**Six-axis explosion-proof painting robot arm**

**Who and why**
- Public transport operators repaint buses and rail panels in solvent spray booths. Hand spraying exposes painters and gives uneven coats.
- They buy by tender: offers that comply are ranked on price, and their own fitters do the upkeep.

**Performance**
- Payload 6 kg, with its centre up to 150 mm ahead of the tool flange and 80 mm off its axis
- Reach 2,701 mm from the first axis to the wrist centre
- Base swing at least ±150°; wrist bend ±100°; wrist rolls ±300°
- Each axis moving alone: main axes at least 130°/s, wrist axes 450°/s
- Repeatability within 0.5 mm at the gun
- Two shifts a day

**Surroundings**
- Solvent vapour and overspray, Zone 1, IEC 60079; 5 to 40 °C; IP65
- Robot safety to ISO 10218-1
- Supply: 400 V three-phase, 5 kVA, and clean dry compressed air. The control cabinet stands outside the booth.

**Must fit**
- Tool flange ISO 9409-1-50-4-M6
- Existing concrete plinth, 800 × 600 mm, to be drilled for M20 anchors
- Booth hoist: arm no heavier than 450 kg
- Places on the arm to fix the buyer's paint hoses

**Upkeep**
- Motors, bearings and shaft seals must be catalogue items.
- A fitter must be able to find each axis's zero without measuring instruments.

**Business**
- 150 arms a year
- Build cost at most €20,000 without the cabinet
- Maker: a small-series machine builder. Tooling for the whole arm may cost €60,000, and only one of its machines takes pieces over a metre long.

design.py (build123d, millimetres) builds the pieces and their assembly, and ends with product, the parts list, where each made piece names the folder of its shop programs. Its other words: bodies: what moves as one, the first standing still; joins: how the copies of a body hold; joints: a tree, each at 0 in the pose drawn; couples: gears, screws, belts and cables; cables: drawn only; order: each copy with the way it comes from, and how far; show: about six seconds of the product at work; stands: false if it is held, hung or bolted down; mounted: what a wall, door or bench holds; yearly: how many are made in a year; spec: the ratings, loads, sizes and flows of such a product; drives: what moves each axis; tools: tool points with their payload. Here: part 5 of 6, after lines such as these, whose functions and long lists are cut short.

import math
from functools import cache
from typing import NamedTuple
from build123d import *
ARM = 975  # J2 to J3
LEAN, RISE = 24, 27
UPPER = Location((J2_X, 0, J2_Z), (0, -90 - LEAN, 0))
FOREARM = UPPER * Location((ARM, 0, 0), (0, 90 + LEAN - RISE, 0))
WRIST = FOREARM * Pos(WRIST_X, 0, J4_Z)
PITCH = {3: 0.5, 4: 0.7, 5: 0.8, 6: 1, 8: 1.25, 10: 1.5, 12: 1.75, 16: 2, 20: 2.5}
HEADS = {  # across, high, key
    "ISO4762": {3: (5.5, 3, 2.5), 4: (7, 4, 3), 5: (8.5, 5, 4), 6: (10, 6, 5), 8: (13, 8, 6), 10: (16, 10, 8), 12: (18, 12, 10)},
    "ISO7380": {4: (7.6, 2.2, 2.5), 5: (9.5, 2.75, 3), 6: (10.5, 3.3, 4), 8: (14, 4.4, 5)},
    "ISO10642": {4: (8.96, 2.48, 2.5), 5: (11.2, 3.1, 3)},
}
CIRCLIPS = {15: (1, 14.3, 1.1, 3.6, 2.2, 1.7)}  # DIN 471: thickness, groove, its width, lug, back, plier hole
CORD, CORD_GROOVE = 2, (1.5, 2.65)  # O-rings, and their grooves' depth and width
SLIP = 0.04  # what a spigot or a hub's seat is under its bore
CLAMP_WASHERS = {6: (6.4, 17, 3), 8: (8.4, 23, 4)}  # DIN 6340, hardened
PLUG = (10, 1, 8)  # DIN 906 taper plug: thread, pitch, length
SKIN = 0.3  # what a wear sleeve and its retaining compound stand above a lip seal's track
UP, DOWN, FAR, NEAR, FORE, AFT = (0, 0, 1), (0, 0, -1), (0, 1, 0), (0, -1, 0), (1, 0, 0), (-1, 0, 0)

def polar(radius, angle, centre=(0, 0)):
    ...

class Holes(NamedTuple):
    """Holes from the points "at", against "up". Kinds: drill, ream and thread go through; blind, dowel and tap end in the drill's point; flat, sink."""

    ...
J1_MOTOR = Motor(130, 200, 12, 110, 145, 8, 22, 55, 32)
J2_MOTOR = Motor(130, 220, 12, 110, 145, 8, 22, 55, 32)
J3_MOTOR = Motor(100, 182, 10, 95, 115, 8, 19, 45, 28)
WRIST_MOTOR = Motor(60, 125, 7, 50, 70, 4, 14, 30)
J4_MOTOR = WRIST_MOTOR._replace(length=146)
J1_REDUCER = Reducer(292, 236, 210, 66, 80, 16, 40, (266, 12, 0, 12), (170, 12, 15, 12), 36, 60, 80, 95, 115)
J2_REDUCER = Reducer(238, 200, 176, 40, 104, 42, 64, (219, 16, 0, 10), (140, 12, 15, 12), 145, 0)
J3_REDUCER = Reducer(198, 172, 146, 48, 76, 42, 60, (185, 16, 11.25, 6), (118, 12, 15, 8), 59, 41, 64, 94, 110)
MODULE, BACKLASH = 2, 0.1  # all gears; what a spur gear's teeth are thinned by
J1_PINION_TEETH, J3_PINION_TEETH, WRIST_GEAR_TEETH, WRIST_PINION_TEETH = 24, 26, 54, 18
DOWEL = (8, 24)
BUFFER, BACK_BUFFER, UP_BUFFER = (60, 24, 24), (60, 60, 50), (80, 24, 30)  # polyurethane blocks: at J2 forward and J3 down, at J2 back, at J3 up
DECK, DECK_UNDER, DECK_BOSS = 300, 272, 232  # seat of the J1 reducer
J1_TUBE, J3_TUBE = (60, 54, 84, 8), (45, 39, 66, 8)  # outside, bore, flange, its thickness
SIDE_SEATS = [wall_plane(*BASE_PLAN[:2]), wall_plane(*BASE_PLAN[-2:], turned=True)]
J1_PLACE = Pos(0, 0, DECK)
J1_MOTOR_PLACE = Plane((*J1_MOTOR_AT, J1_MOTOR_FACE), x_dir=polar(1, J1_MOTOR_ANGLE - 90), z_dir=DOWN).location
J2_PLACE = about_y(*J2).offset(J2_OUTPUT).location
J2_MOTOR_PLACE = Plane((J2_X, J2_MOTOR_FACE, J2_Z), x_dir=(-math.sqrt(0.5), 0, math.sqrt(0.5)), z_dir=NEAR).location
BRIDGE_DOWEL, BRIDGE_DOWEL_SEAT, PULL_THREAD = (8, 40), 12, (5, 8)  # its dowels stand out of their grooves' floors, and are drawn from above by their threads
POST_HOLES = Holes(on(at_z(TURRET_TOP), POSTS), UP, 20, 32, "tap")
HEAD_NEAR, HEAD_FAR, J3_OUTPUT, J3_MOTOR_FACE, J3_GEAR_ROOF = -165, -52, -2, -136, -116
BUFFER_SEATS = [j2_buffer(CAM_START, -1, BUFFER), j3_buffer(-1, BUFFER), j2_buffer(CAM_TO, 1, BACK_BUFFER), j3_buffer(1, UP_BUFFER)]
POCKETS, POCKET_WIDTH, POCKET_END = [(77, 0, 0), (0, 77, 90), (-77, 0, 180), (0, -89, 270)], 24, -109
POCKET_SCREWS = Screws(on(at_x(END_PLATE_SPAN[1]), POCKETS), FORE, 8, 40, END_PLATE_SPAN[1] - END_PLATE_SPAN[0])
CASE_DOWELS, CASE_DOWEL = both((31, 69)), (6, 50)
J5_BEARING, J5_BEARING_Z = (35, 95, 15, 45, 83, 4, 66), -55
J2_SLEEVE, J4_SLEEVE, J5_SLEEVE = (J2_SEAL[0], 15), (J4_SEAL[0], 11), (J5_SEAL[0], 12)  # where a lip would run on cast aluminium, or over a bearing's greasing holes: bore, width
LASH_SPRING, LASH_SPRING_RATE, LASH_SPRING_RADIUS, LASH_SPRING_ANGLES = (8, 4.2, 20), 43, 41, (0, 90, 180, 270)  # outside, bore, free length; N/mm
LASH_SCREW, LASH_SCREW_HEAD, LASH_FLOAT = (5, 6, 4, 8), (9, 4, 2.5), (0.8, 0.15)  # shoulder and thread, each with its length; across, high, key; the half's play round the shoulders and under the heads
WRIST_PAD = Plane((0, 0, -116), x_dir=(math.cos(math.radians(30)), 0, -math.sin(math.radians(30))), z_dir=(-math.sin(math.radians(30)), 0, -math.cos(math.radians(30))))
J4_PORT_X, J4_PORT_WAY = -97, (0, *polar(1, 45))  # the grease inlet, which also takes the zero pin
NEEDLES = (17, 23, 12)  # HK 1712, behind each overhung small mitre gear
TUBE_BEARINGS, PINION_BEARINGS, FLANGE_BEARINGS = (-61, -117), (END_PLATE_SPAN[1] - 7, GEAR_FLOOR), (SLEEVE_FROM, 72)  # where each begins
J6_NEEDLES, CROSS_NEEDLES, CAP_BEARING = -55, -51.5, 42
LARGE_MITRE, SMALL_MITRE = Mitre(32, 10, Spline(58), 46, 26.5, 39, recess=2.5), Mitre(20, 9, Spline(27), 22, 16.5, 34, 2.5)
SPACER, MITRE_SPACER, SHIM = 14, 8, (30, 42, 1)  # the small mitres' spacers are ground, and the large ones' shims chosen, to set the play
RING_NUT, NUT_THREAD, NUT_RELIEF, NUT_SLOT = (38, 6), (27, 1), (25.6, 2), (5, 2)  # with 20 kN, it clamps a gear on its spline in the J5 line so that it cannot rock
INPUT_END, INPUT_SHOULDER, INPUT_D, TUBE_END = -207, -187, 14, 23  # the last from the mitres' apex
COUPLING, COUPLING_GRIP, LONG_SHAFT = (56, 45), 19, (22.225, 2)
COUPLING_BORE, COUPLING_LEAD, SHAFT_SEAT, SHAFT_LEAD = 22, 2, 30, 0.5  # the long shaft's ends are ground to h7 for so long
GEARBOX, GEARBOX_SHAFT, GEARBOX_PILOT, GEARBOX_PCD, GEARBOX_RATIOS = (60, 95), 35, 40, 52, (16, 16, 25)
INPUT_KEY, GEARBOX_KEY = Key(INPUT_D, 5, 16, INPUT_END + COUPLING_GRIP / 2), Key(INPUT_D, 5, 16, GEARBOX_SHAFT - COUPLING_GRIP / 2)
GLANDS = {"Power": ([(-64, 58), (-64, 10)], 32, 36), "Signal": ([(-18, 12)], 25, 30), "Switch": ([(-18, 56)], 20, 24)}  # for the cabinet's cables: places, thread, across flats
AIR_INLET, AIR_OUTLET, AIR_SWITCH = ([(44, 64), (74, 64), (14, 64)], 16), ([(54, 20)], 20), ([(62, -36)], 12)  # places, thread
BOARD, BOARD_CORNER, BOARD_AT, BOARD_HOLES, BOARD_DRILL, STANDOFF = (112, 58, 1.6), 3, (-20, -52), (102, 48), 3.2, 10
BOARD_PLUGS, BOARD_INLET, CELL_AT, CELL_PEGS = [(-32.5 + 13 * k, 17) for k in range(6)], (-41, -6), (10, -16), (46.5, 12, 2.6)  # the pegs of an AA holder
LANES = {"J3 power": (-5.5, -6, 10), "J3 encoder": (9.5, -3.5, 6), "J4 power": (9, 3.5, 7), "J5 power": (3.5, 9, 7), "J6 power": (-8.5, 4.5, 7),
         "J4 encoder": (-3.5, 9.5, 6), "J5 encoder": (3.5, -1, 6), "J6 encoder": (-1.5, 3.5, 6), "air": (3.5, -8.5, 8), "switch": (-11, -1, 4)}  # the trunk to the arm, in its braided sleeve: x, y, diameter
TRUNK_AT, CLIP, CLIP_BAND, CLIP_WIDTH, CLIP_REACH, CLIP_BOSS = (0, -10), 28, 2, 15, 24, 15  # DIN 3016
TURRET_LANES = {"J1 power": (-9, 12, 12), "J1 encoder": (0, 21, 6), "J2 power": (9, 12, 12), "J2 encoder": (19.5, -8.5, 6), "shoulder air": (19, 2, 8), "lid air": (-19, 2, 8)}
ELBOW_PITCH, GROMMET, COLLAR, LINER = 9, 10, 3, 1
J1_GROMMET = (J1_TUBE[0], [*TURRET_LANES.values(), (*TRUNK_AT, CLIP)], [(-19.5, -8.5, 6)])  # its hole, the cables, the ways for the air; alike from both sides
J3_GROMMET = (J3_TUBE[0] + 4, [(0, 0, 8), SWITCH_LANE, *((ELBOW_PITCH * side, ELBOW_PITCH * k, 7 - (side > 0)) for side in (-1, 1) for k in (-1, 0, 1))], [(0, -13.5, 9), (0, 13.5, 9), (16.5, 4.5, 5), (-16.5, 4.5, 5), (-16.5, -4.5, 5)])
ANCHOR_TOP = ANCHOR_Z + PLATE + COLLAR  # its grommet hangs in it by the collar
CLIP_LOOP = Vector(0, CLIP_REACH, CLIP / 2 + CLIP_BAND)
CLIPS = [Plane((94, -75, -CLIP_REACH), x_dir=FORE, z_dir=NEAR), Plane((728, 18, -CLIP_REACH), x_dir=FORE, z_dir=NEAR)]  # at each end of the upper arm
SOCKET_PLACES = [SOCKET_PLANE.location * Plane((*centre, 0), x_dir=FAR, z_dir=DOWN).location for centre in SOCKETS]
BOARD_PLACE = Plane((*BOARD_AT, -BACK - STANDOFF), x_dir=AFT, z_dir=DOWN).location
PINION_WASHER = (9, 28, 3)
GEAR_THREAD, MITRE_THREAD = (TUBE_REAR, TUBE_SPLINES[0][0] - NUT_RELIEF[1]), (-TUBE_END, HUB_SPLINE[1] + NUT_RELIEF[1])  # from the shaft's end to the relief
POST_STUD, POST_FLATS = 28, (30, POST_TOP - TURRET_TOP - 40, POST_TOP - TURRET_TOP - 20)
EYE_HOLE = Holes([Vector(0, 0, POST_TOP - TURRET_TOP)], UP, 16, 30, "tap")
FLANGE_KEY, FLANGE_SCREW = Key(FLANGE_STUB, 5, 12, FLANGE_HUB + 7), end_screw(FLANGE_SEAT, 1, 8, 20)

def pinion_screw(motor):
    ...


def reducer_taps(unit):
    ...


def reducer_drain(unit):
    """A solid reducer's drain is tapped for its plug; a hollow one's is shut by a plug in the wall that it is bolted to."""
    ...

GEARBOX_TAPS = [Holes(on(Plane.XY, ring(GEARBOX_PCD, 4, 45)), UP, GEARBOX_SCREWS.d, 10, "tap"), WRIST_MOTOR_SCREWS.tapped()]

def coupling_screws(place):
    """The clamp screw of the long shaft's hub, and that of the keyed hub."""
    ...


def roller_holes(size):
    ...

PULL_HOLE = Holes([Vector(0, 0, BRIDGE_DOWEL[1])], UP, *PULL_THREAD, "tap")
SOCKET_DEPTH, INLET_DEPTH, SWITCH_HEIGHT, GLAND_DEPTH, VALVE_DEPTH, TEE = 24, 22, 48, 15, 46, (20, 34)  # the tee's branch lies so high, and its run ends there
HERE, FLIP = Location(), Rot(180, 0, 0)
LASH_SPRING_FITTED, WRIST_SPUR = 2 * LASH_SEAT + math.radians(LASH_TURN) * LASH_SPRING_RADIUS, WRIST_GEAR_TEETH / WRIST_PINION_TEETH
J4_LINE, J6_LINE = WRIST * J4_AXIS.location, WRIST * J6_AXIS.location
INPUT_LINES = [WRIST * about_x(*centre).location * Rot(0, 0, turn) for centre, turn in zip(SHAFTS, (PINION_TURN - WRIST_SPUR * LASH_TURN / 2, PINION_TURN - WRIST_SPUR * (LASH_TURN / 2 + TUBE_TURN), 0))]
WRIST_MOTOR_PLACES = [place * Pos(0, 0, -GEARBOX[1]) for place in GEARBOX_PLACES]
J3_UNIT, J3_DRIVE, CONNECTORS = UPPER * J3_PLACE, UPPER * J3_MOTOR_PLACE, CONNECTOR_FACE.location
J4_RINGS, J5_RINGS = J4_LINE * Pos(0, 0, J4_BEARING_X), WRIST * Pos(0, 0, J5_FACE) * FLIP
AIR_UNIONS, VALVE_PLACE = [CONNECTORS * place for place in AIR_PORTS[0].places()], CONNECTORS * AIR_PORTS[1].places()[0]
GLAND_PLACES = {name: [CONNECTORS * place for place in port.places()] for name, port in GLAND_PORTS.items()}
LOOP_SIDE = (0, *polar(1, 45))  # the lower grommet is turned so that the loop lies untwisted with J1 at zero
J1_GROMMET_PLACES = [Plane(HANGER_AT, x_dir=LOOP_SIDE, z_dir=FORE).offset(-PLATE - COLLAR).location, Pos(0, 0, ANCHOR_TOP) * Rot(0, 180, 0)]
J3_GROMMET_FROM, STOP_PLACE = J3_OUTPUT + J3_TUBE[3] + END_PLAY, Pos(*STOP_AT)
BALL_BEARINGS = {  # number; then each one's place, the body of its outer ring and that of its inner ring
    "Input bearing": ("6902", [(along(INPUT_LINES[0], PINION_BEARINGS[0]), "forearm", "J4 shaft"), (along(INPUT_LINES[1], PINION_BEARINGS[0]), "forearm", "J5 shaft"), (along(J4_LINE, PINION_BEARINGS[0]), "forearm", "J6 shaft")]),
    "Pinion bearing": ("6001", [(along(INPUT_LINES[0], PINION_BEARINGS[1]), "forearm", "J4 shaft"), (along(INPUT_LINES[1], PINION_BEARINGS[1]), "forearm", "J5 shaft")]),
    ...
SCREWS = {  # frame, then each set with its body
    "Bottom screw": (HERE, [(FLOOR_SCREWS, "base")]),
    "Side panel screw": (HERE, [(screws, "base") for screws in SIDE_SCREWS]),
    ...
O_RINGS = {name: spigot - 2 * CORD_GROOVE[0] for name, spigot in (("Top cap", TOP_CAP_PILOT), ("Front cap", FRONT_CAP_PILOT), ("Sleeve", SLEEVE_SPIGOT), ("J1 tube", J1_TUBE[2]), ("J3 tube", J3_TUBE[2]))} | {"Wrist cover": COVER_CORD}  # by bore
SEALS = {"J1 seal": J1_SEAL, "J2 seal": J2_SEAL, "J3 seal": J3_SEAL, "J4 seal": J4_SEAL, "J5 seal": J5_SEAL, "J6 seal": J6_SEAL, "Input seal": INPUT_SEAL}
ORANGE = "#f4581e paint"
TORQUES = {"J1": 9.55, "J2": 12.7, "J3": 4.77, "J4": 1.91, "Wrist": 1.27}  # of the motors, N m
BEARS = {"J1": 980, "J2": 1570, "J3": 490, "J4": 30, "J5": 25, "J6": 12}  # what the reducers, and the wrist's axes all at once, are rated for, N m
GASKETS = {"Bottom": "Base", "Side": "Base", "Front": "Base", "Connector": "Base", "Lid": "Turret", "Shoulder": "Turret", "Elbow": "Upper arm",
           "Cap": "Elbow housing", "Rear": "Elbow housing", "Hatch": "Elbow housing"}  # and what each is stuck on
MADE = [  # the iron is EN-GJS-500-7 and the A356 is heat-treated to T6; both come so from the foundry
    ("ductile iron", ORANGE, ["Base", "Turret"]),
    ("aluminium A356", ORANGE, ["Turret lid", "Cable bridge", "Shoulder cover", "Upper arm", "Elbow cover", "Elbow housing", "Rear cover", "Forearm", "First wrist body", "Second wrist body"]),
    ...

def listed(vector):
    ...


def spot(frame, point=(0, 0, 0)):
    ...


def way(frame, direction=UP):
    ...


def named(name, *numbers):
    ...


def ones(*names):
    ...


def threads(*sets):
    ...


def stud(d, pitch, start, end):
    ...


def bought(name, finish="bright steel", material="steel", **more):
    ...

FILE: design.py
def servo(name, motor, watts, grams, tapped=False):
    title = f"AC servo motor {motor.side} frame, 400 V {watts} W, {TORQUES[name]} N m, 3000 rpm rated and 4500 at most, with 24 V brake, absolute encoder and thermal protector"
    shares = (("stator", 0.58, "black paint"), ("rotor", 0.24, "bright steel"), ("brake", 0.15, "black paint"), ("encoder", 0.03, "dark red plastic"))
    parts = {f"{name} {part}": bought(title, finish, grams=round(share * grams)) for part, share, finish in shares}
    if tapped:
        parts[f"{name} rotor"]["threads"] = threads(pinion_screw(motor).tapped())
    return parts


def cycloidal(name, unit, tilt, case, output, shaft):
    title = f"{'hollow' if unit.teeth else 'solid'} cycloidal reducer, {unit.ratio}:1, {BEARS[name]} N m, with main bearings for a tilting moment of {tilt} N m"
    taps = threads(reducer_taps(unit), *[reducer_drain(unit)] * (not unit.teeth))
    return {f"{name} reducer case": bought(title, "blackened steel", grams=case), f"{name} reducer output": bought(title, grams=output, threads=taps), f"{name} reducer input": bought(title, grams=shaft)}


def planetary(name, ratio):
    title = f"planetary gearbox {GEARBOX[0]} frame with clamp hub, {ratio}:1, 40 N m"
    return {f"{name} gearbox case": bought(title, "blackened steel", grams=800, threads=threads(*GEARBOX_TAPS)), f"{name} gearbox input": bought(title, grams=100), f"{name} gearbox output": bought(title, grams=300)}


def mitre(size):
    return bought(f"mitre gear module {MODULE}, {size.teeth} teeth, face {size.face}, splined bore of {size.spline.teeth} teeth{', recessed for a nut' * bool(size.recess)}, carburised and lapped in pairs", material="case-hardened steel 16MnCr5")


def parallel_key(size):
    return bought(f"parallel key DIN6885 A {size.width} x {size.width} x {size.length}, steel C45", material="steel C45")


def ball_bearing(number):
    return {"bought": f"BEARING {number}"} if number != "6806" else bought("ball bearing 6806, 30 x 42 x 7")


def circlip(shaft):
    thickness, groove, width, *_ = CIRCLIPS[shaft]
    return bought(f"shaft circlip DIN 471 {shaft} x {thickness}, groove {groove} x {width}", "blackened spring steel", "spring steel", flexible=True)


def taper_plug(d, pitch, length):
    return bought(f"taper plug DIN 906 M{d}x{pitch} with sealant, steel, hexagon socket", "zinc steel", threads=stud(d, pitch, 0, -length))


def gland(name):
    d = GLANDS[name][1]
    return bought(f"Ex cable gland M{d}x1.5 with O-ring and strain relief, IP66", "nickel", "brass", threads=stud(d, 1.5, 0, -GLAND_DEPTH))


def screw_sets(name):
    """Each set of that name, with its body and its copies."""
    first = 1
    for screws, body in SCREWS[name][1]:
        yield screws, body, named(name, *range(first, first + len(screws.at)))
        first += len(screws.at)


def motor(name, number=1):
    return [f"{name} {part}-{number}" for part in ("stator", "brake", "encoder", "rotor")]


def unit(name, number=1):
    return [f"{name} {part}-{number}" for part in ("case", "input", "output")]


def bearing(name, *numbers):
    return named(f"{name} outer", *numbers) + named(f"{name} inner", *numbers)


WRIST_AXES = [("J4", "Roll gearbox", 1), ("J5", "Roll gearbox", 2), ("J6", "Flange gearbox", 1)]
WRIST_SERVOS, BUFFERS = [motor("J4"), motor("Wrist", 1), motor("Wrist", 2)], named("Buffer", 1, 2) + ones("Back buffer", "Up buffer")
J4_ROLLERS = "crossed roller bearing 55 x 120 x 15, plain bolt holes in both rings, static 29.5 kN"
J5_ROLLERS = "bolted crossed roller bearing 35 x 95 x 15, static 22.3 kN"
PIECES = {
    **{name: {"folder": name.lower().replace(" ", "_"), "material": material, "finish": finish} for material, finish, names in MADE for name in names},
    **servo("J1", J1_MOTOR, 3000, 9000, True), **servo("J2", J2_MOTOR, 4000, 12500), **servo("J3", J3_MOTOR, 1500, 5600, True),
    **servo("J4", J4_MOTOR, 600, 1800), **servo("Wrist", WRIST_MOTOR, 400, 1400),
    **cycloidal("J1", J1_REDUCER, 5000, 10000, 18000, 4000), **cycloidal("J2", J2_REDUCER, 3900, 6500, 15000, 500), **cycloidal("J3", J3_REDUCER, 1760, 4500, 9000, 2000),
    **planetary("Roll", GEARBOX_RATIOS[0]), **planetary("Flange", GEARBOX_RATIOS[2]),
    **{name: {"bought": f"{sets[0][0].head} M{sets[0][0].d}x{sets[0][0].length}"} for name, (_, sets) in SCREWS.items()},
    **{f"{name} {side}": ball_bearing(number) for name, (number, _) in BALL_BEARINGS.items() for side in ("outer", "inner")},
    **{name: bought("rotary shaft seal {} x {} x {}, type A, fkm".format(*size), "black rubber", "rubber FKM") for name, size in SEALS.items()},
    **{f"{name} O-ring": {"bought": f"ORING {bore:g}x{CORD}", "material": "rubber FKM"} for name, bore in O_RINGS.items()},
    **{f"{name} gland": gland(name) for name in GLANDS},
    **{name: {"bought": "ISO2338 {}x{}".format(*size)} for name, size in (("Reducer dowel", DOWEL), ("Forearm dowel", DOWEL), ("Wrist dowel", CASE_DOWEL))},
    **{name: bought("hardened thick washer DIN 6340, {} x {} x {}".format(*CLAMP_WASHERS[d]), "blackened steel", "hardened steel") for name, d in (("Mitre washer", 6), ("Flange washer", 8))},
    **{f"{axis} wear sleeve": bought(f"thin wear sleeve for a shaft of {shaft}, {width} wide, wall {SKIN - SLIP:g}", "stainless steel", "stainless steel 304") for axis, (shaft, width) in (("J2", J2_SLEEVE), ("J4", J4_SLEEVE), ("J5", J5_SLEEVE))},
    "Flange key": parallel_key(FLANGE_KEY), "Input key": parallel_key(INPUT_KEY),
    "Bridge dowel": bought("pull dowel ISO 8735 A {} x {}, hardened, with an air flat and a thread M{}".format(*BRIDGE_DOWEL, PULL_HOLE.d), material="hardened steel", threads=threads(PULL_HOLE)),
    "Lash spring": bought(f"die spring of flat wire, {LASH_SPRING[0]} outside, free length {LASH_SPRING[2]}, {LASH_SPRING_RATE} N/mm, ends ground", "blackened spring steel", "spring steel", flexible=True),
    "Lash screw": bought("shoulder screw {} x {}, M{}, 12.9".format(*LASH_SCREW), "blackened steel", "alloy steel 12.9", grams=3.4, threads=stud(LASH_SCREW[2], PITCH[LASH_SCREW[2]], -2, -LASH_SCREW[3])),
    "Needle bearing": bought("drawn cup needle roller bearing HK1712, {} x {} x {}, dynamic 7.9 kN, static 10.3 kN".format(*NEEDLES)),
    "Mitre shim": bought("shim ring DIN 988, {} x {} x {}, steel".format(*SHIM)),
    **{name: bought("polyurethane buffer block {} x {} x {} on a steel plate, 90 Shore A".format(*size), ORANGE.replace("paint", "rubber"), "polyurethane rubber", grams=grams)
       for name, size, grams in (("Buffer", BUFFER, 80), ("Back buffer", BACK_BUFFER, 340), ("Up buffer", UP_BUFFER, 120))},
    "Tube liner": bought(f"flanged PTFE sleeve for a bore of {J1_TUBE[1]}, wall {LINER}", "white plastic", "PTFE"),
    "J4 bearing outer": bought(J4_ROLLERS), "J4 bearing inner": bought(J4_ROLLERS),
    "J5 bearing outer": bought(J5_ROLLERS), "J5 bearing inner": bought(J5_ROLLERS, threads=threads(roller_holes(J5_BEARING))),
    "Large mitre gear": mitre(LARGE_MITRE), "Small mitre gear": mitre(SMALL_MITRE),
    "Input circlip": circlip(15),
    "Coupling": bought(f"diaphragm coupling with clamp hubs, {COUPLING[0]} x {COUPLING[1]}, bores {INPUT_D} with keyway and {COUPLING_BORE}, 30 N m and 60 at most", "aluminium", "aluminium", grams=270,
                       threads=threads(*(screws.tapped() for screws in coupling_screws(HERE)))),
    "Pinion washer": bought("extra large washer ISO7094 M8, {} x {} x {}, zinc steel".format(*PINION_WASHER), "zinc steel"),
    "Earth washer": {"bought": "ISO7089 M6"},
    "Eye bolt": bought("eye bolt DIN580 M16, 700 kg, steel C15E, zinc-plated", "zinc steel", "forged steel C15E", grams=273, threads=stud(16, 2, 0, -27)),
    "Grease plug": bought("screw plug M10x1 with captive FKM ring, steel, hexagon socket 5", "zinc steel", threads=stud(10, 1, -1.5, -8)),
    "Drain plug": taper_plug(*PLUG), "Wrist plug": taper_plug(*PLUG),
    "Standoff": bought("brass board spacer M3 x 10, with a stud of 6", "brass", "brass", threads=stud(3, 0.5, 0, -6) + threads(Holes([(0, 0, STANDOFF)], UP, 3, 7))),
    "Harness clamp": bought(f"rubber-lined cable clamp DIN 3016, {CLIP} x {CLIP_WIDTH}, zinc steel", "zinc steel", grams=25),
    **{f"{axis} harness grommet": bought(f"slit multi-cable grommet {hole} x {GROMMET}, {len(cables)} ways", "black rubber", "rubber NBR") for axis, (hole, cables, _) in (("J1", J1_GROMMET), ("J3", J3_GROMMET))},
    "Power socket": bought("heavy-duty connector 16B, bulkhead, keyed, 40 poles and earth, 500 V 16 A", "grey paint", "aluminium", grams=320),
    "Signal socket": bought("heavy-duty connector 16B, bulkhead, keyed, 40 poles, 50 V 10 A", "grey paint", "aluminium", grams=280),
    "Air union": bought("push-in bulkhead union M16x1.5 with O-ring, 8 mm tube, 10 bar", "nickel", "brass", threads=stud(AIR_INLET[1], 1.5, 0, -8)),
    "Air tee": bought("push-in run tee M16x1.5 with a nozzle in its stud, 8 mm tube, 10 bar", "nickel", "brass", threads=stud(AIR_INLET[1], 1.5, 0, -8)),
    "Exhaust valve": bought("purge relief valve with spark arrestor and intrinsically safe flow switch, M20x1.5 with O-ring, opens at 10 mbar", "stainless steel", "stainless steel 304", threads=stud(AIR_OUTLET[1], 1.5, 0, -9)),
    "Pressure switch": bought("differential pressure switch, taper thread M12x1.5 with sealant, 0.5 mbar, intrinsically safe, 24 V", "black plastic", "PA6", grams=70, threads=stud(AIR_SWITCH[1], 1.5, 0, -7)),
}
PIECES["Lifting post"]["threads"] = stud(POST_HOLES.d, POST_HOLES.lead, -6, -POST_STUD) + threads(EYE_HOLE)
PIECES["Turret"]["threads"] = threads(POST_HOLES)
PIECES["Ring nut"]["threads"] = threads(Holes([(0, 0, RING_NUT[1])], UP, NUT_THREAD[0], RING_NUT[1], "thread", NUT_THREAD[1]))
PIECES["J5 hub"]["threads"] = stud(*NUT_THREAD, *MITRE_THREAD)
PIECES["J5 tube"]["threads"] = stud(*NUT_THREAD, *MITRE_THREAD) + stud(*NUT_THREAD, *GEAR_THREAD)

BODIES = {
    "base": ones("Base", "J1 reducer output", "J1 cable tube", "J1 harness grommet"),
    "turret": ones("Turret", "J1 reducer case", "J1 seal", "Lid gasket", "Turret lid", "Cable bridge", "J2 wear sleeve", "Shoulder gasket", "Shoulder cover", "J2 reducer case", "Harness anchor") + ["J1 harness grommet-2"]
    + motor("J1")[:3] + motor("J2")[:3] + named("Grease plug", 1, 2, 3, 4) + named("Lifting post", 1, 2) + named("Eye bolt", 1, 2) + named("Bridge dowel", 1, 2),
    "J1 centre gear": ones("J1 reducer input"),
    "J1 rotor": ones("J1 rotor", "J1 pinion", "Pinion washer"),
    "J2 rotor": ones("J2 rotor", "J2 reducer input"),
    "upper arm": ones("Upper arm", "J2 reducer output", "J2 clamp ring", "J2 seal", "J3 seal", "J3 reducer case", "Elbow gasket", "Elbow cover") + ["Reducer dowel-2", "Drain plug-2"]
    + motor("J3")[:3] + named("Grease plug", 5, 6) + named("Harness clamp", 1, 2) + BUFFERS,
    "J3 centre gear": ones("J3 reducer input"),
    "J3 rotor": ones("J3 rotor", "J3 pinion") + named("Pinion washer", 2),
    "forearm": ones("Elbow housing", "J3 reducer output", "J3 clamp ring", "J3 cable tube", "J3 tube O-ring", "J3 harness grommet", "Cap gasket", "Elbow cap", "Rear gasket", "Rear cover", "Forearm")
    + ones("Motor plate", "Air tee", "Purge lance", "Flange gearbox case", "End plate", "Gear case", "Wrist plug", "J4 bearing outer", "Neck ring", "J4 seal") + ["Reducer dowel-3", "Drain plug-3", "Pressure switch-2"]
    + named("Hatch gasket", 1, 2) + named("Hatch", 1, 2) + named("Forearm dowel", 1, 2, 3, 4) + named("Wrist dowel", 1, 2) + named("Roll gearbox case", 1, 2) + named("Input seal", 1, 2, 3)
    + [part for parts in WRIST_SERVOS for part in parts[:3]],
    **{f"{axis} rotor": [parts[-1], f"{box} input-{n}"] for (axis, box, n), parts in zip(WRIST_AXES, WRIST_SERVOS)},
    **{f"{axis} shaft": [f"{box} output-{n}", f"Long shaft-{k}", f"Input key-{k}", *named("Coupling", k, k + 3)] for k, (axis, box, n) in enumerate(WRIST_AXES, 1)},
    "first body": ones("First wrist body", "J4 wear sleeve", "J4 bearing inner", "J4 gear", "Lash gear", "Top cap", "Top cap O-ring", "Front cap", "Front cap O-ring", "J5 bearing outer", "J5 wear sleeve")
    + ["Wrist plug-2"] + named("Lash spring", 1, 2, 3, 4) + named("Lash screw", 1, 2, 3, 4),
    "J5 tube": ones("J5 tube", "J5 gear", "Large mitre gear", "Mitre shim", "Needle bearing") + ["Lash gear-2"] + named("Tube spacer", 1, 2) + named("Ring nut", 1, 2)
    + named("Lash spring", 5, 6, 7, 8) + named("Lash screw", 5, 6, 7, 8),
    "second body": ones("Second wrist body", "J5 bearing inner", "J5 hub", "J5 seal", "Wrist cover O-ring", "Wrist cover", "Flange sleeve", "Sleeve O-ring", "J6 seal")
    + ["Large mitre gear-2", "Mitre shim-2", "Needle bearing-2", "Ring nut-3", "Wrist plug-3"],
    "cross shaft": ones("Cross shaft") + named("Small mitre gear", 2, 3) + named("Mitre spacer", 2, 3, 5) + named("Mitre washer", 2, 3),
    "flange": ones("Tool flange", "Flange shaft", "Flange washer", "Flange key", "Bearing spacer") + ["Small mitre gear-4", "Mitre spacer-4", "Mitre washer-4"],
}
BODIES["J4 shaft"] += ones("J4 pinion shaft")
BODIES["J5 shaft"] += ones("J5 pinion shaft")
BODIES["J6 shaft"] += ones("J6 shaft", "Input circlip", "Small mitre gear", "Mitre spacer", "Mitre washer")
for title in SCREWS:
    for _, carrier, members in screw_sets(title):
        BODIES[carrier] += members
for title, (_, seats) in BALL_BEARINGS.items():
    for k, (_, outer, inner) in enumerate(seats, 1):
        BODIES[outer].append(f"{title} outer-{k}")
        BODIES[inner].append(f"{title} inner-{k}")

PRESSED = [
    ("Stop pin-1", "Stop cup-1"), ("Tube liner-1", "J1 cable tube-1"), ("J1 seal-1", "Turret-1"), ("J2 seal-1", "Upper arm-1"), ("J3 seal-1", "Upper arm-1"),
    ("J4 seal-1", "Neck ring-1"), ("J5 seal-1", "Second wrist body-1"), ("J6 seal-1", "Flange sleeve-1"),
    ("J1 harness grommet-1", "Harness bracket-1"), ("J1 harness grommet-2", "Harness anchor-1"), ("J3 harness grommet-1", "Elbow housing-1"),
    *zip(named("Reducer dowel", 1, 2, 3), ones("J1 reducer output", "J2 reducer output", "J3 reducer output")), *((pin, "Turret-1") for pin in named("Bridge dowel", 1, 2)),
    *((pin, "Forearm-1") for pin in named("Forearm dowel", 1, 2)), *((pin, "Elbow housing-1") for pin in named("Forearm dowel", 3, 4)),
    *((part, "End plate-1") for part in named("Wrist dowel", 1, 2) + named("Input seal", 1, 2, 3) + named("Input bearing outer", 3)),
    *((f"{name} inner-{k}", f"{axis} pinion shaft-1") for name in ("Input bearing", "Pinion bearing") for k, axis in ((1, "J4"), (2, "J5"))),
    *((part, "J5 tube-1") for part in named("Tube bearing inner", 1, 2)), ("Needle bearing-1", "J5 tube-1"), ("Needle bearing-2", "J5 hub-1"),
    ("Cap bearing inner-1", "Cross shaft-1"), *((part, "Flange sleeve-1") for part in named("Flange bearing outer", 1, 2)),
]
GLUED = [  # the gaskets by their own adhesive, the others with retaining compound
    *((f"{name} gasket-{k}", f"{land}-1") for name, land in GASKETS.items() for k in range(1, 2 + (name in ("Side", "Hatch")))),
    ("J2 wear sleeve-1", "Cable bridge-1"), ("J4 wear sleeve-1", "First wrist body-1"), ("J5 wear sleeve-1", "J5 bearing outer-1"), ("Cap bearing outer-1", "Top cap-1"), ("Purge lance-1", "Elbow housing-1"),
]
CLAMPED = [pair for k, ((_, box, n), shaft) in enumerate(zip(WRIST_AXES, ("J4 pinion shaft-1", "J5 pinion shaft-1", "J6 shaft-1")), 1) for pair in (
    (f"{box} input-{n}", WRIST_SERVOS[k - 1][-1]), (f"Coupling-{k}", f"{box} output-{n}"), (f"Coupling-{k}", f"Long shaft-{k}"), (f"Coupling-{k + 3}", f"Long shaft-{k}"), (f"Coupling-{k + 3}", shaft))]


def hinge(name, on, moves, frame, z=0, span=None):
    return {"name": name, "type": "hinge", "on": on, "moves": moves, "at": spot(frame, (0, 0, z)), "axis": way(frame), **({"range": span} if span else {})}


def couple(follows, drive, ratio, follower, driver, inside=False):
    return {"follows": follows, "drive": drive, "ratio": ratio, "between": [follower, driver], **({"unit": True} if inside else {})}


def drive(joint, parts, torque, ratio, efficiency, bears, overload, speed, shared=0, **more):
    """Rated at what the motor gives beside the torque that its train carries for other axes, or at what the gearing bears, whichever is less."""
    rated = round(min(torque * ratio * efficiency - shared, bears))
    return {"joint": joint, "by": [parts[0], parts[-1]], "rated": rated, "peak": round(overload * rated), "speed": speed, "brake": True, **more}


J1_SPUR, J3_SPUR = J1_REDUCER.teeth / J1_PINION_TEETH, J3_REDUCER.teeth / J3_PINION_TEETH
# Here the upper arm would meet the eye bolt and the lid at 63 back, the rear cover the upper arm at 112 up, and the hand the neck ring at 119.
# Stops lie half a degree to one past both ends of J1, J2 and J3. At full speed with 6 kg, the back buffer takes J2's 950 J in 7.5 degrees of the 8 that are free,
# and the up buffer J3's 260 J in 7.8 of 9.4, so that no cover is struck; forward and down, solid castings meet behind the buffers. The controller alone limits the wrist
J2_BACK, J2_FORWARD, J3_UP, J3_DOWN, J5_SWING = 54, 150, 102, 80, 115  # from upright, from square and from straight
JOINTS = [
    hinge("J1", "base", "turret", J1_PLACE, 30, [-175, 175]),
    hinge("J2", "turret", "upper arm", J2_PLACE, 40, [LEAN - J2_BACK, LEAN + J2_FORWARD]),
    hinge("J3", "upper arm", "forearm", J3_UNIT * FLIP, -40, [RISE - LEAN - J3_UP, RISE - LEAN + J3_DOWN]),
    hinge("J4", "forearm", "first body", J4_RINGS, 7.5, [-360, 360]),
    hinge("J5", "first body", "second body", WRIST, J5_BEARING_Z + 7.5, [-J5_SWING, J5_SWING]),
    hinge("J6", "second body", "flange", J6_LINE, FLANGE_BEARINGS[1], [-360, 360]),
    hinge("J1 centre gear", "turret", "J1 centre gear", J1_PLACE, J1_REDUCER.length - 10),
    hinge("J1 rotor", "turret", "J1 rotor", J1_MOTOR_PLACE * FLIP),
    hinge("J2 rotor", "turret", "J2 rotor", J2_MOTOR_PLACE * FLIP),
    hinge("J3 centre gear", "upper arm", "J3 centre gear", J3_UNIT * FLIP, 10 - J3_REDUCER.length),
    hinge("J3 rotor", "upper arm", "J3 rotor", J3_DRIVE),
    *(hinge(f"{axis} rotor", "forearm", f"{axis} rotor", place) for (axis, *_), place in zip(WRIST_AXES, WRIST_MOTOR_PLACES)),
    *(hinge(f"{axis} shaft", "forearm", f"{axis} shaft", line, PINION_BEARINGS[0]) for (axis, *_), line in zip(WRIST_AXES, INPUT_LINES)),
    hinge("J5 tube", "first body", "J5 tube", J4_LINE, TUBE_BEARINGS[0]),
    hinge("cross shaft", "second body", "cross shaft", WRIST, CROSS_NEEDLES + NEEDLES[2] / 2),
]
# The wrist is a differential. The J5 input turns by 3 (J5 - J4) and the J6 input by J4 + J5 - J6; a couple has one driver, so each gives only the share of its own axis
COUPLES = [
    couple("J1 centre gear", "J1", J1_REDUCER.ratio, "J1 reducer input-1", "J1 reducer output-1", True),
    couple("J1 rotor", "J1 centre gear", -J1_SPUR, "J1 pinion-1", "J1 reducer input-1"),
    couple("J2 rotor", "J2", J2_REDUCER.ratio, "J2 reducer input-1", "J2 reducer output-1", True),
    couple("J3 centre gear", "J3", -J3_REDUCER.ratio, "J3 reducer input-1", "J3 reducer output-1", True),
    couple("J3 rotor", "J3 centre gear", -J3_SPUR, "J3 pinion-1", "J3 reducer input-1"),
    couple("J4 shaft", "J4", -WRIST_SPUR, "J4 pinion shaft-1", "J4 gear-1"),
    couple("J5 tube", "J5", -1, "Large mitre gear-1", "Large mitre gear-2"),
    couple("J5 shaft", "J5 tube", -WRIST_SPUR, "J5 pinion shaft-1", "J5 gear-1"),
    couple("cross shaft", "J6", -1, "Small mitre gear-3", "Small mitre gear-4"),
    couple("J6 shaft", "cross shaft", 1, "Small mitre gear-1", "Small mitre gear-2"),
    *(couple(f"{axis} rotor", f"{axis} shaft", ratio, f"{box} input-{n}", f"{box} output-{n}", True) for (axis, box, n), ratio in zip(WRIST_AXES, GEARBOX_RATIOS)),
]
# So the J4 train carries T4 + T5 + 2 T6, 79 N m with all three at their ratings, and the J5 train T5 + T6, 37 N m; motors, gearboxes, couplings and gears are sized for these sums
DRIVES = [
    drive("J1", motor("J1"), TORQUES["J1"], J1_REDUCER.ratio * J1_SPUR, 0.8, BEARS["J1"], 2.5, 150),
    drive("J2", motor("J2"), TORQUES["J2"], J2_REDUCER.ratio, 0.85, BEARS["J2"], 2.5, 145),
    drive("J3", motor("J3"), TORQUES["J3"], J3_REDUCER.ratio * J3_SPUR, 0.8, BEARS["J3"], 2.5, 150),
    drive("J4", WRIST_SERVOS[0], TORQUES["J4"], GEARBOX_RATIOS[0] * WRIST_SPUR, 0.88, BEARS["J4"], 1.8, 500, BEARS["J5"] + 2 * BEARS["J6"]),
    drive("J5", WRIST_SERVOS[1], TORQUES["Wrist"], GEARBOX_RATIOS[1] * WRIST_SPUR, 0.85, BEARS["J5"], 1.8, 500, BEARS["J6"], **{"with": "J4"}),
    drive("J6", WRIST_SERVOS[2], TORQUES["Wrist"], GEARBOX_RATIOS[2], 0.8, BEARS["J6"], 1.8, 720, **{"with": "J5"}),  # and with J4
]


# ---------------------------------------------------------------- order of assembly
def put(parts, frame=HERE, side=None, travel=0, *more):
    """One step: from that side of the frame, or along moves that are given in it."""
    step = {"put": parts if isinstance(parts, list) else [parts if parts[0] == "@" or parts[-1].isdigit() else f"{parts}-1"]}
    if side and isinstance(travel, tuple):
        return {**step, "path": [listed(Vector(spot(frame, move)) - frame.position) for move in (side, travel, *more)]}
    return {**step, "from": way(frame, side), "travel": travel} if side else step


def tighten(name, travel=0, *which):
    sets = [entry for k, entry in enumerate(screw_sets(name), 1) if k in which or not which]
    return [put(members, SCREWS[name][0], screws.up, travel or screws.length + 10) for screws, _, members in sets]


def bench(name, *steps):
    return {"group": name, "steps": list(steps)}


def dowelled(name, number, side):
    return bench(f"{name} reducer", put(unit(f"{name} reducer")), put(f"Reducer dowel-{number}", HERE, side, 20))


def pinion_drive(name, number, frame):
    return bench(f"{name} drive", put(motor(name)), put(f"{name} pinion", frame, UP, 60), put(f"Pinion washer-{number}", frame, UP, 10), *tighten(f"{name} pinion screw"))


def cover(seal, lid, frame, side, travel):
    return [put(seal, frame, side, travel), put(lid, frame, side, travel)]


def sprung_gear(axis, number):
    four = range(4 * number - 3, 4 * number + 1)
    return bench(f"{axis} gear", put(f"{axis} gear"), put(named("Lash spring", *four), WRIST, AFT, 15), put(f"Lash gear-{number}", WRIST, AFT, 15), put(named("Lash screw", *four), WRIST, AFT, 20))


def long_shaft(number):
    """Keyed and clamped to the wrist while it lies on the bench."""
    return [put(f"Input key-{number}", INPUT_LINES[number - 1], FORE, 8), put(f"Coupling-{number + 3}", WRIST, AFT, 25), *tighten("Coupling screw", 40, 2 * number + 6),
            put(f"Long shaft-{number}", WRIST, AFT, 25), *tighten("Coupling screw", 40, 2 * number + 5)]


WRIST_ORDER = [
    bench("J5 line", put("J5 tube"), put("Needle bearing", WRIST, FORE, 40), put(bearing("Tube bearing", 1), WRIST, FORE, 45), put(bearing("Tube bearing", 2), WRIST, AFT, 45), put("Tube spacer", WRIST, FORE, 40)),
    bench("first body", put("First wrist body"), put("J4 wear sleeve", WRIST, AFT, 25), put("Wrist plug-2", WRIST, FAR, 15), put("@J5 line", WRIST, AFT, 80),
          put("Mitre shim", WRIST, (28, 0, 0), (0, 0, 135)), put("Large mitre gear", WRIST, (28, 0, 0), (0, 0, 135)), put("Ring nut-2", WRIST, (14, 0, 0), (0, 0, 120))),
    bench("neck", put("Neck ring"), put("J4 seal", WRIST, FORE, 15)),
    *(bench(f"{axis} pinion", put(f"{axis} pinion shaft"), put(bearing("Input bearing", k), WRIST, AFT, 60), put(bearing("Pinion bearing", k), WRIST, FORE, 15)) for k, axis in ((1, "J4"), (2, "J5"))),
    sprung_gear("J4", 1), sprung_gear("J5", 2), bench("J5 bearing", put(bearing("J5 bearing")), put("J5 wear sleeve", WRIST, DOWN, 20)),
    bench("end plate", put("End plate"), put(bearing("Input bearing", 3), WRIST, FORE, 15), put(named("Wrist dowel", 1, 2), WRIST, FORE, 45)),
    bench("second body", put("Second wrist body"), put("J5 seal", WRIST, UP, 15), put("Wrist plug-3", WRIST, FAR, 15)),
    bench("J5 hub", put("J5 hub"), put("Needle bearing-2", WRIST, DOWN, 35)),
    bench("cross shaft", put("Cross shaft"), put("Mitre spacer-5", WRIST, UP, 50), put("Small mitre gear-2", WRIST, UP, 40), put("Mitre spacer-2", WRIST, UP, 25), put(bearing("Cap bearing"), WRIST, UP, 15),
          put("Mitre washer-3", WRIST, UP, 10), *tighten("Cross shaft screw", 0, 2)),
    bench("top cap", put("Top cap"), put("Top cap O-ring", WRIST, DOWN, 60)),
    bench("front cap", put("Front cap"), put("Front cap O-ring", WRIST, AFT, 10)),
    bench("flange shaft", put("Flange shaft"), put("Mitre spacer-4", WRIST, AFT, 30), put("Small mitre gear-4", WRIST, AFT, 25), put("Mitre washer-4", WRIST, AFT, 10), *tighten("Flange shaft screw")),
    bench("J6 cartridge", put("Flange sleeve"), put("Sleeve O-ring", WRIST, AFT, 30), put(bearing("Flange bearing", 1), WRIST, AFT, 20), put("Bearing spacer", WRIST, FORE, 50), put(bearing("Flange bearing", 2), WRIST, FORE, 35),
          put("@flange shaft", WRIST, AFT, 75), put("Flange key", J6_LINE, (3.5, 0, 0), (0, 0, 25)), put("J6 seal", WRIST, FORE, 15)),
    bench("wrist", put("Gear case"), put(bearing("J4 bearing"), WRIST, FORE, 25), *tighten("J4 ring screw"), put("Wrist plug", WRIST, J4_PORT_WAY, 15),
          put("@neck", WRIST, FORE, 25), *tighten("Neck screw"), put("@first body", WRIST, FORE, 160),
          put("@J4 gear", WRIST, AFT, 85), *tighten("J4 hub screw", 160), put("@J4 pinion", WRIST, AFT, 75),
          put("Tube spacer-2", WRIST, AFT, 105), put("@J5 gear", WRIST, AFT, 90), put("Ring nut", WRIST, AFT, 80), put("@J5 pinion", WRIST, AFT, 120),
          put("Large mitre gear-2", WRIST, DOWN, 90), put("Mitre shim-2", WRIST, DOWN, 70), put("@J5 bearing", WRIST, DOWN, 70), *tighten("J5 ring screw", 80),
          put("@second body", WRIST, DOWN, 70), put("@J5 hub", WRIST, DOWN, 130), *tighten("J5 hub screw", 110), put("Ring nut-3", WRIST, UP, 130),
          put("J6 shaft", WRIST, AFT, 205), put("@end plate", WRIST, AFT, 75), *tighten("Gear case screw", 70), put("Input circlip", WRIST, AFT, 55), put(named("Input seal", 1, 2, 3), WRIST, AFT, 45),
          put("Mitre spacer", WRIST, (30, 0, 0), (0, 0, 125)), put("Small mitre gear", WRIST, (21, 0, 0), (0, 0, 125)), put("Mitre washer", WRIST, (10, 0, 0), (0, 0, 110)), *tighten("J6 shaft screw", 100),
          put("@cross shaft", WRIST, UP, 180), put("Mitre spacer-3", WRIST, DOWN, 100), put("Small mitre gear-3", WRIST, DOWN, 95), put("Mitre washer-2", WRIST, DOWN, 80), *tighten("Cross shaft screw", 90, 1),
          put("@top cap", WRIST, UP, 65), *tighten("Top cap screw"), put("@front cap", WRIST, FORE, 25), *tighten("Front cap screw"),
          put("@J6 cartridge", WRIST, FORE, 70), *tighten("Sleeve screw", 50), put("Tool flange", WRIST, FORE, 25), put("Flange washer", WRIST, FORE, 20), *tighten("Flange screw", 40),
          *cover("Wrist cover O-ring", "Wrist cover", WRIST, tuple(WRIST_PAD.z_dir), 60), *tighten("Wrist cover screw"), *long_shaft(1), *long_shaft(2), *long_shaft(3)),
]
ORDER = [
    put("Base"), bench("J1 tube", put("J1 cable tube"), put("J1 tube O-ring", HERE, DOWN, 12), put("Tube liner", HERE, UP, 165)), put("@J1 tube", HERE, UP, 40),
    dowelled("J1", 1, DOWN), dowelled("J2", 2, NEAR), dowelled("J3", 3, FAR),
    bench("turret", put("Turret"), put("@J1 reducer", HERE, DOWN, 125), *tighten("J1 case screw", 65), put("J1 seal", HERE, UP, 85), put(named("Grease plug", 1, 2), HERE, UP, 90),
          put(named("Grease plug", 3, 4), HERE, FAR, 90), put(named("Lifting post", 1, 2), HERE, UP, 40), put(named("Eye bolt", 1, 2), HERE, UP, 40)),
    put("@turret", HERE, UP, 165), *tighten("J1 output screw", 330), put("Drain plug", HERE, DOWN, 290),
    bench("anchor", put("Harness anchor"), put("J1 harness grommet-2", HERE, UP, 15)), put("@anchor", HERE, UP, 80), *tighten("Anchor screw", 80),
    pinion_drive("J1", 1, J1_MOTOR_PLACE), put("@J1 drive", HERE, UP, 400), *tighten("Turret motor screw", 350, 1),
    put("@J2 reducer", HERE, NEAR, 330), *tighten("J2 case screw", 280), put(motor("J2"), HERE, FAR, 200), *tighten("Turret motor screw", 250, 2),
    bench("upper arm", put("Upper arm"), put(ones("J2 seal", "J3 seal") + named("Grease plug", 5, 6), HERE, NEAR, 50),
          *(put(name, UPPER, tuple(face.z_dir), 20) for name, face in zip(BUFFERS, BUFFER_SEATS)), *tighten("Buffer screw", 42, 1, 2, 4), *tighten("Buffer screw", 62, 3),
          put("@J3 reducer", HERE, FAR, 210), *tighten("J3 case screw", 170)),
    put("@upper arm", HERE, NEAR, 330), put("J2 clamp ring", HERE, NEAR, 160), *tighten("J2 output screw", 220), put("Drain plug-2", HERE, NEAR, 190),
    put("Harness clamp", UPPER, (0, -6, 0), (-25, 0, 0), (0, -90, 0)), put("Harness clamp-2", UPPER, (0, -6, 0), (25, 0, 0), (0, -200, 0)), *tighten("Arm clip screw", 220),
    pinion_drive("J3", 2, J3_DRIVE), put("@J3 drive", HERE, NEAR, 150), *tighten("J3 motor screw", 210),
    bench("J3 tube", put("J3 cable tube"), put("J3 tube O-ring", HERE, FAR, 12)), put("@J3 tube", HERE, FAR, 480),
    bench("beam", put("Forearm"), put(named("Forearm dowel", 1, 2), FOREARM, AFT, 25)),
    bench("forearm", put("Elbow housing"), put(named("Forearm dowel", 3, 4), FOREARM, AFT, 135),
          put("@beam", FOREARM, FORE, 30), put(named("Forearm screw", *range(1, 7)), FOREARM, (-45, 0, 0), (0, 0, 15), (-400, 0, 0)), put("Purge lance", FOREARM, FORE, 910),
          put("Pressure switch-2", FOREARM, (0, 0, 12), (-70, 0, 60), (0, 80, 0))),
    put("@forearm", HERE, FAR, 460), put("J3 clamp ring", HERE, FAR, 80), *tighten("J3 output screw", 340), put("Drain plug-3", HERE, FAR, 80),
    bench("wrist drives", put("Motor plate"), put("Air tee", FOREARM, FORE, 30), *(put(unit(box, n), FOREARM, AFT, 45) for _, box, n in WRIST_AXES), *tighten("Gearbox screw", 50),
          *(put(parts, FOREARM, AFT, 40) for parts in WRIST_SERVOS), *tighten("Wrist motor screw", 160), put(named("Coupling", 1, 2, 3), FOREARM, FORE, 30), *tighten("Coupling screw", 40, 2, 4, 6)),
    put("@wrist drives", FOREARM, AFT, 250), *tighten("Motor plate screw", 260),
    *WRIST_ORDER, put("@wrist", FOREARM, FORE, 1130),
    *(put(f"Wrist screw-{k}", WRIST, (POCKET_SCREWS.length + 1, 0, 0), (0, *polar(40, angle))) for k, (*_, angle) in enumerate(POCKETS, 1)),

    *tighten("Coupling screw", 150, 1, 3, 5),  # through the hatches
    bench("J1 stop", put("Stop cup"), put("Stop pin", HERE, UP, 90)), put("@J1 stop", HERE, DOWN, 350), *tighten("Stop cup screw", 300),
    put("Earth washer-3", HERE, DOWN, 290), *tighten("Base earth screw", 290), bench("bracket", put("Harness bracket"), put("J1 harness grommet", HERE, AFT, 50)), put("@bracket", HERE, (0, 0, -20), (0, 10, 0), (0, 0, -270)), *tighten("Bracket screw", 290),
    bench("sockets", put("Socket bracket"), put(ones("Power socket", "Signal socket"), HERE, FAR, 40), *tighten("Socket screw", 45)), put("@sockets", HERE, DOWN, 210), *tighten("Socket bracket screw", 220),
    put("J3 harness grommet", HERE, FAR, 90),
    bench("connector plate", put("Connector plate"), put(ones("Signal gland", "Switch gland", "Exhaust valve", "Earth washer") + named("Power gland", 1, 2) + named("Air union", 1, 2, 3), CONNECTORS, UP, 60),
          put(["Pressure switch-1", "Earth washer-2", *named("Standoff", 1, 2, 3, 4)], CONNECTORS, DOWN, 45), *tighten("Earth screw", 65), put("Battery board", CONNECTORS, DOWN, 45), *tighten("Board screw", 50)),
    *cover("Connector gasket", "@connector plate", CONNECTORS, UP, 80), *tighten("Connector plate screw", 50),
    *cover("Bottom gasket", "Bottom plate", HERE, DOWN, 30), *tighten("Bottom screw", 30), *cover("Front gasket", "Front panel", HERE, FORE, 120), *tighten("Front panel screw"),
    *(step for k, face in enumerate(SIDE_SEATS, 1) for step in cover(f"Side gasket-{k}", f"Side panel-{k}", face.location, UP, 120)), *tighten("Side panel screw"),
    bench("bridge", put("Cable bridge"), put("J2 wear sleeve", HERE, FAR, 40)), put("@bridge", HERE, NEAR, 130), put(named("Bridge dowel", 1, 2), HERE, UP, 180),
    *cover("Lid gasket", "Turret lid", HERE, UP, 170), *cover("Shoulder gasket", "Shoulder cover", HERE, FAR, 180), *tighten("Turret cover screw", 175), *tighten("Shoulder cover screw", 185),
    *cover("Elbow gasket", "Elbow cover", HERE, NEAR, 180), *tighten("Elbow cover screw", 195), *cover("Cap gasket", "Elbow cap", HERE, FAR, 70), *tighten("Elbow cap screw", 80),
    *cover("Rear gasket", "Rear cover", FOREARM, AFT, 150), *tighten("Rear cover screw", 170),
    *cover("Hatch gasket", "Hatch", HERE, NEAR, 30), *cover("Hatch gasket-2", "Hatch-2", HERE, FAR, 30), *tighten("Hatch screw"),
]


# ---------------------------------------------------------------- harness
# The cabinet stands outside the booth and is left out: 400 V three-phase, 5 kVA, with six drives, the brake supply, safety relays and the purge controller.
# Its cables come in through Ex glands and are plugged to the sockets inside the purged base, behind the far side panel; no contact lies in the booth's air.
# Power socket, 400 V from each axis's drive, with its 24 V brake pair and earth in the same screened cable:
#   J1  3 kW   9 A, peak 25 A, 4 x 2.5 mm2, brake 0.9 A      J2  4 kW  11 A, peak 30 A, 4 x 2.5 mm2, brake 0.9 A
#   J3  1.5 kW 4.5 A, peak 13 A, 4 x 1.5 mm2, brake 0.7 A    J4  600 W 2 A, peak 6 A, 4 x 0.5 mm2, brake 0.3 A
#   J5, J6  400 W 1.4 A, peak 4.2 A, 4 x 0.5 mm2, brake 0.3 A each
#   The phases of J1 and J2 have two contacts each: 24 contacts for phases and 12 for brakes. The drives' current limits and the cabinet's fuses protect them.
# Signal socket: 5 V 0.9 A and six RS-485 pairs to the battery board, and from it one cable to each encoder (5 V 0.15 A, data, 3.6 V backup from the board's cell).
# Each motor's thermal protector reports through its encoder to its drive.
# The pressure switches in the base and beside the wrist motors and the exhaust valve's flow switch, 24 V 10 mA each behind barriers, have blue cables and a gland of their own.
# The purge time runs only while air leaves by the valve. Loss of pressure at either switch, or a stop button, opens both safety channels: the drives' contactors drop, and the brakes close.
# The socket's earth goes to the plate's inner screw, and from there to the base; the outer screw takes the booth's bonding strap. Each link is earthed by
# its motors' earth cores through their bare flanges, and each cover through the bare pads that it is screwed on. The leads' crimped rings are left out
# Purge air goes by three hoses to the dead ends: under the turret lid, into the shoulder cover, and to the tee that blows over the wrist motors and through the lance into the forearm's tip.
# It flows back past every motor, and leaves by the exhaust valve in the base.
# A metre of harness hangs in a loop between the two J1 grommets and takes the twist. Elsewhere it is tied to itself every 100 mm, and the turret's hoses to the motors; the ties are left out
def at(body, frame, point, heading):
    return [body, spot(frame, point), way(frame, heading)]


def bundle(stations, lane, across):
    """One lane (across, up) of a bundle that passes its stations without twisting."""
    across, last, points = Vector(across), Vector(stations[0][2]), []
    for body, centre, heading in stations:
        ahead = Vector(heading)
        across, last = across - (last + ahead) * (across.dot(ahead) / (1 + last.dot(ahead))), ahead
        points.append([body, listed(Vector(centre) + across * lane[0] + ahead.cross(across) * lane[1]), heading])
    return points


def into_plug(body, place, size, power, side=-1):
    """The last of a cable's way; an encoder's goes round the power plug on one side."""
    round_it = [] if power else [at(body, place, size.plug(True) + Vector(side * (size.side / 10 + 7), 2, -size.side / 10), DOWN)]
    return [*round_it, at(body, place, size.plug(power), DOWN)]


J1_LOOP = [  # from the grommet in the base round under the deck, and then up the tube to the grommet in the turret
    *(at("base", J1_GROMMET_PLACES[0], (0, 0, z), UP) for z in (-10, GROMMET + 10)),
    at("base", HERE, (60, -125, 112), (1, -0.15, -0.05)), at("base", HERE, (195, -60, 105), (0.45, 1, 0)), at("base", HERE, (185, 80, 105), (-0.6, 1, 0)), at("base", HERE, (75, 135, 115), (-1, -0.15, 0.1)),
    at("base", HERE, (4, 58, 155), (-0.15, -1, 0.75)),
]
J1_RISE = [at("base", HERE, (0, 0, DECK_UNDER - 15), UP), at("turret", HERE, (0, 0, ANCHOR_TOP), UP)]
TRUNK = [  # from there through the bridge and the shoulder to the top of the upper arm
    at("turret", HERE, (*TRUNK_AT, ANCHOR_TOP), UP), at("turret", HERE, (-52, -22, 523), (-1, -0.15, 0)), at("turret", HERE, (-108, -26, 485), (-0.55, -0.25, -1)), at("turret", HERE, (-130, -80, 441), (0.1, -1, -0.15)),
    at("turret", HERE, (-82, -141, 452), (1, -0.45, 0.45)), at("turret", HERE, (-24, -147, 517), (1, 0, 1.1)), at("turret", HERE, (36, -157, 574), (1, -0.35, 0.2)), at("turret", HERE, (150, -166, 577), FORE),
    at("turret", HERE, (270, -165, 580), (1, 0.1, 0.1)), at("turret", HERE, (325, -128, 622), (0, 0.7, 1)), at("upper arm", UPPER * CLIPS[0].location, CLIP_LOOP, FORE),
    at("upper arm", UPPER, (150, -72, 0), (1, 0.3, 0)), at("upper arm", UPPER, (420, -20, 0), (1, 0.15, 0)), at("upper arm", UPPER * CLIPS[1].location, CLIP_LOOP, FORE), at("upper arm", UPPER, (776, -55, 0), (0.05, -1, 0)),
]


def to_turret(name, start):
    return [*start, *bundle(J1_LOOP, TURRET_LANES[name][:2], LOOP_SIDE), *bundle(J1_RISE, TURRET_LANES[name][:2], FORE)]


def to_arm(name, start):
    x, y, _ = LANES[name]
    lane = (TRUNK_AT[0] + x, TRUNK_AT[1] + y)
    return [*start, *bundle(J1_LOOP, lane, LOOP_SIDE), *bundle(J1_RISE[:1], lane, FORE), *bundle(TRUNK, (x, y), FORE)]


def from_socket(k, socket=0, x=0):
    return [at("base", SOCKET_PLACES[socket], (x, 13 * k - 32.5, -SOCKET_DEPTH), DOWN)]


def past_the_sockets(start, z):
    return [start, at("base", HERE, (-225, -62, z), (1, -0.5, 0))]


def from_union(k):
    return [at("base", AIR_UNIONS[k], (0, 0, -INLET_DEPTH), DOWN), at("base", HERE, (-215, -85, 175 + 9 * k), (1, -0.1, -0.6))]


def from_board(k):
    return past_the_sockets(at("base", CONNECTORS * BOARD_PLACE, (*BOARD_PLUGS[k], BOARD[2]), UP), 96 + 7 * k)


def from_gland(x):
    return at("base", GLAND_PLACES["Switch"][0], (x, 0, -GLAND_DEPTH), DOWN)


def earth_screw(frame, screws, heading):
    return at("base", frame, screws.lifted(HEADS[screws.head][screws.d][1])[0], heading)


def through_the_elbow(side, level, lane, rank):
    """Past the J3 motor on one side, over into the J3 tube, and up through the gusset."""
    y, z = -139 - 7.8 * level, side * 55.3
    return [at("upper arm", UPPER, (782, y + 20, side * 36), (0.6, -1, side * 0.6)), at("upper arm", UPPER, (830, y, z), FORE), at("upper arm", UPPER, (938, y, z), FORE),
            at("upper arm", UPPER, (1020, y - 55, z), (0.3, -1, 0)), at("upper arm", UPPER, (ARM + lane[0] + 20, y - 98, z / 2), (-0.7, 0, -side)),
            at("upper arm", UPPER, (ARM + lane[0], J3_MOTOR_FACE - 25, lane[1]), FAR), *(at("forearm", FOREARM, (-lane[1], level, lane[0]), FAR) for level in (J3_GROMMET_FROM, J3_GROMMET_FROM + GROMMET)),
            at("forearm", FOREARM, (6 * rank - 12, 48, 36), (0.1 * (rank - 2), -0.1, 1)), at("forearm", FOREARM, (8 * rank - 12, 31, 100), UP)]


def to_wrist_motor(axis, power, rank):
    x, side = 8 * rank - 12, -1 if axis == 0 else 1
    keel_way = [at("forearm", FOREARM, (x, 0, 133), NEAR)] * (side < 0) + [at("forearm", FOREARM, (x, side * 58, 138), (0, side, 0.6)), at("forearm", FOREARM, (x, side * 84, 175), UP)]
    opening_way = (-50, side * (80 if power else 90), 203) if axis < 2 else (-50, 40 if power else 55, 284)
    return [*keel_way, at("forearm", FOREARM, opening_way, (-1, -0.5 * (axis == 2), -0.2)), *into_plug("forearm", WRIST_MOTOR_PLACES[axis], WRIST_MOTOR if axis else J4_MOTOR, power, -side)]
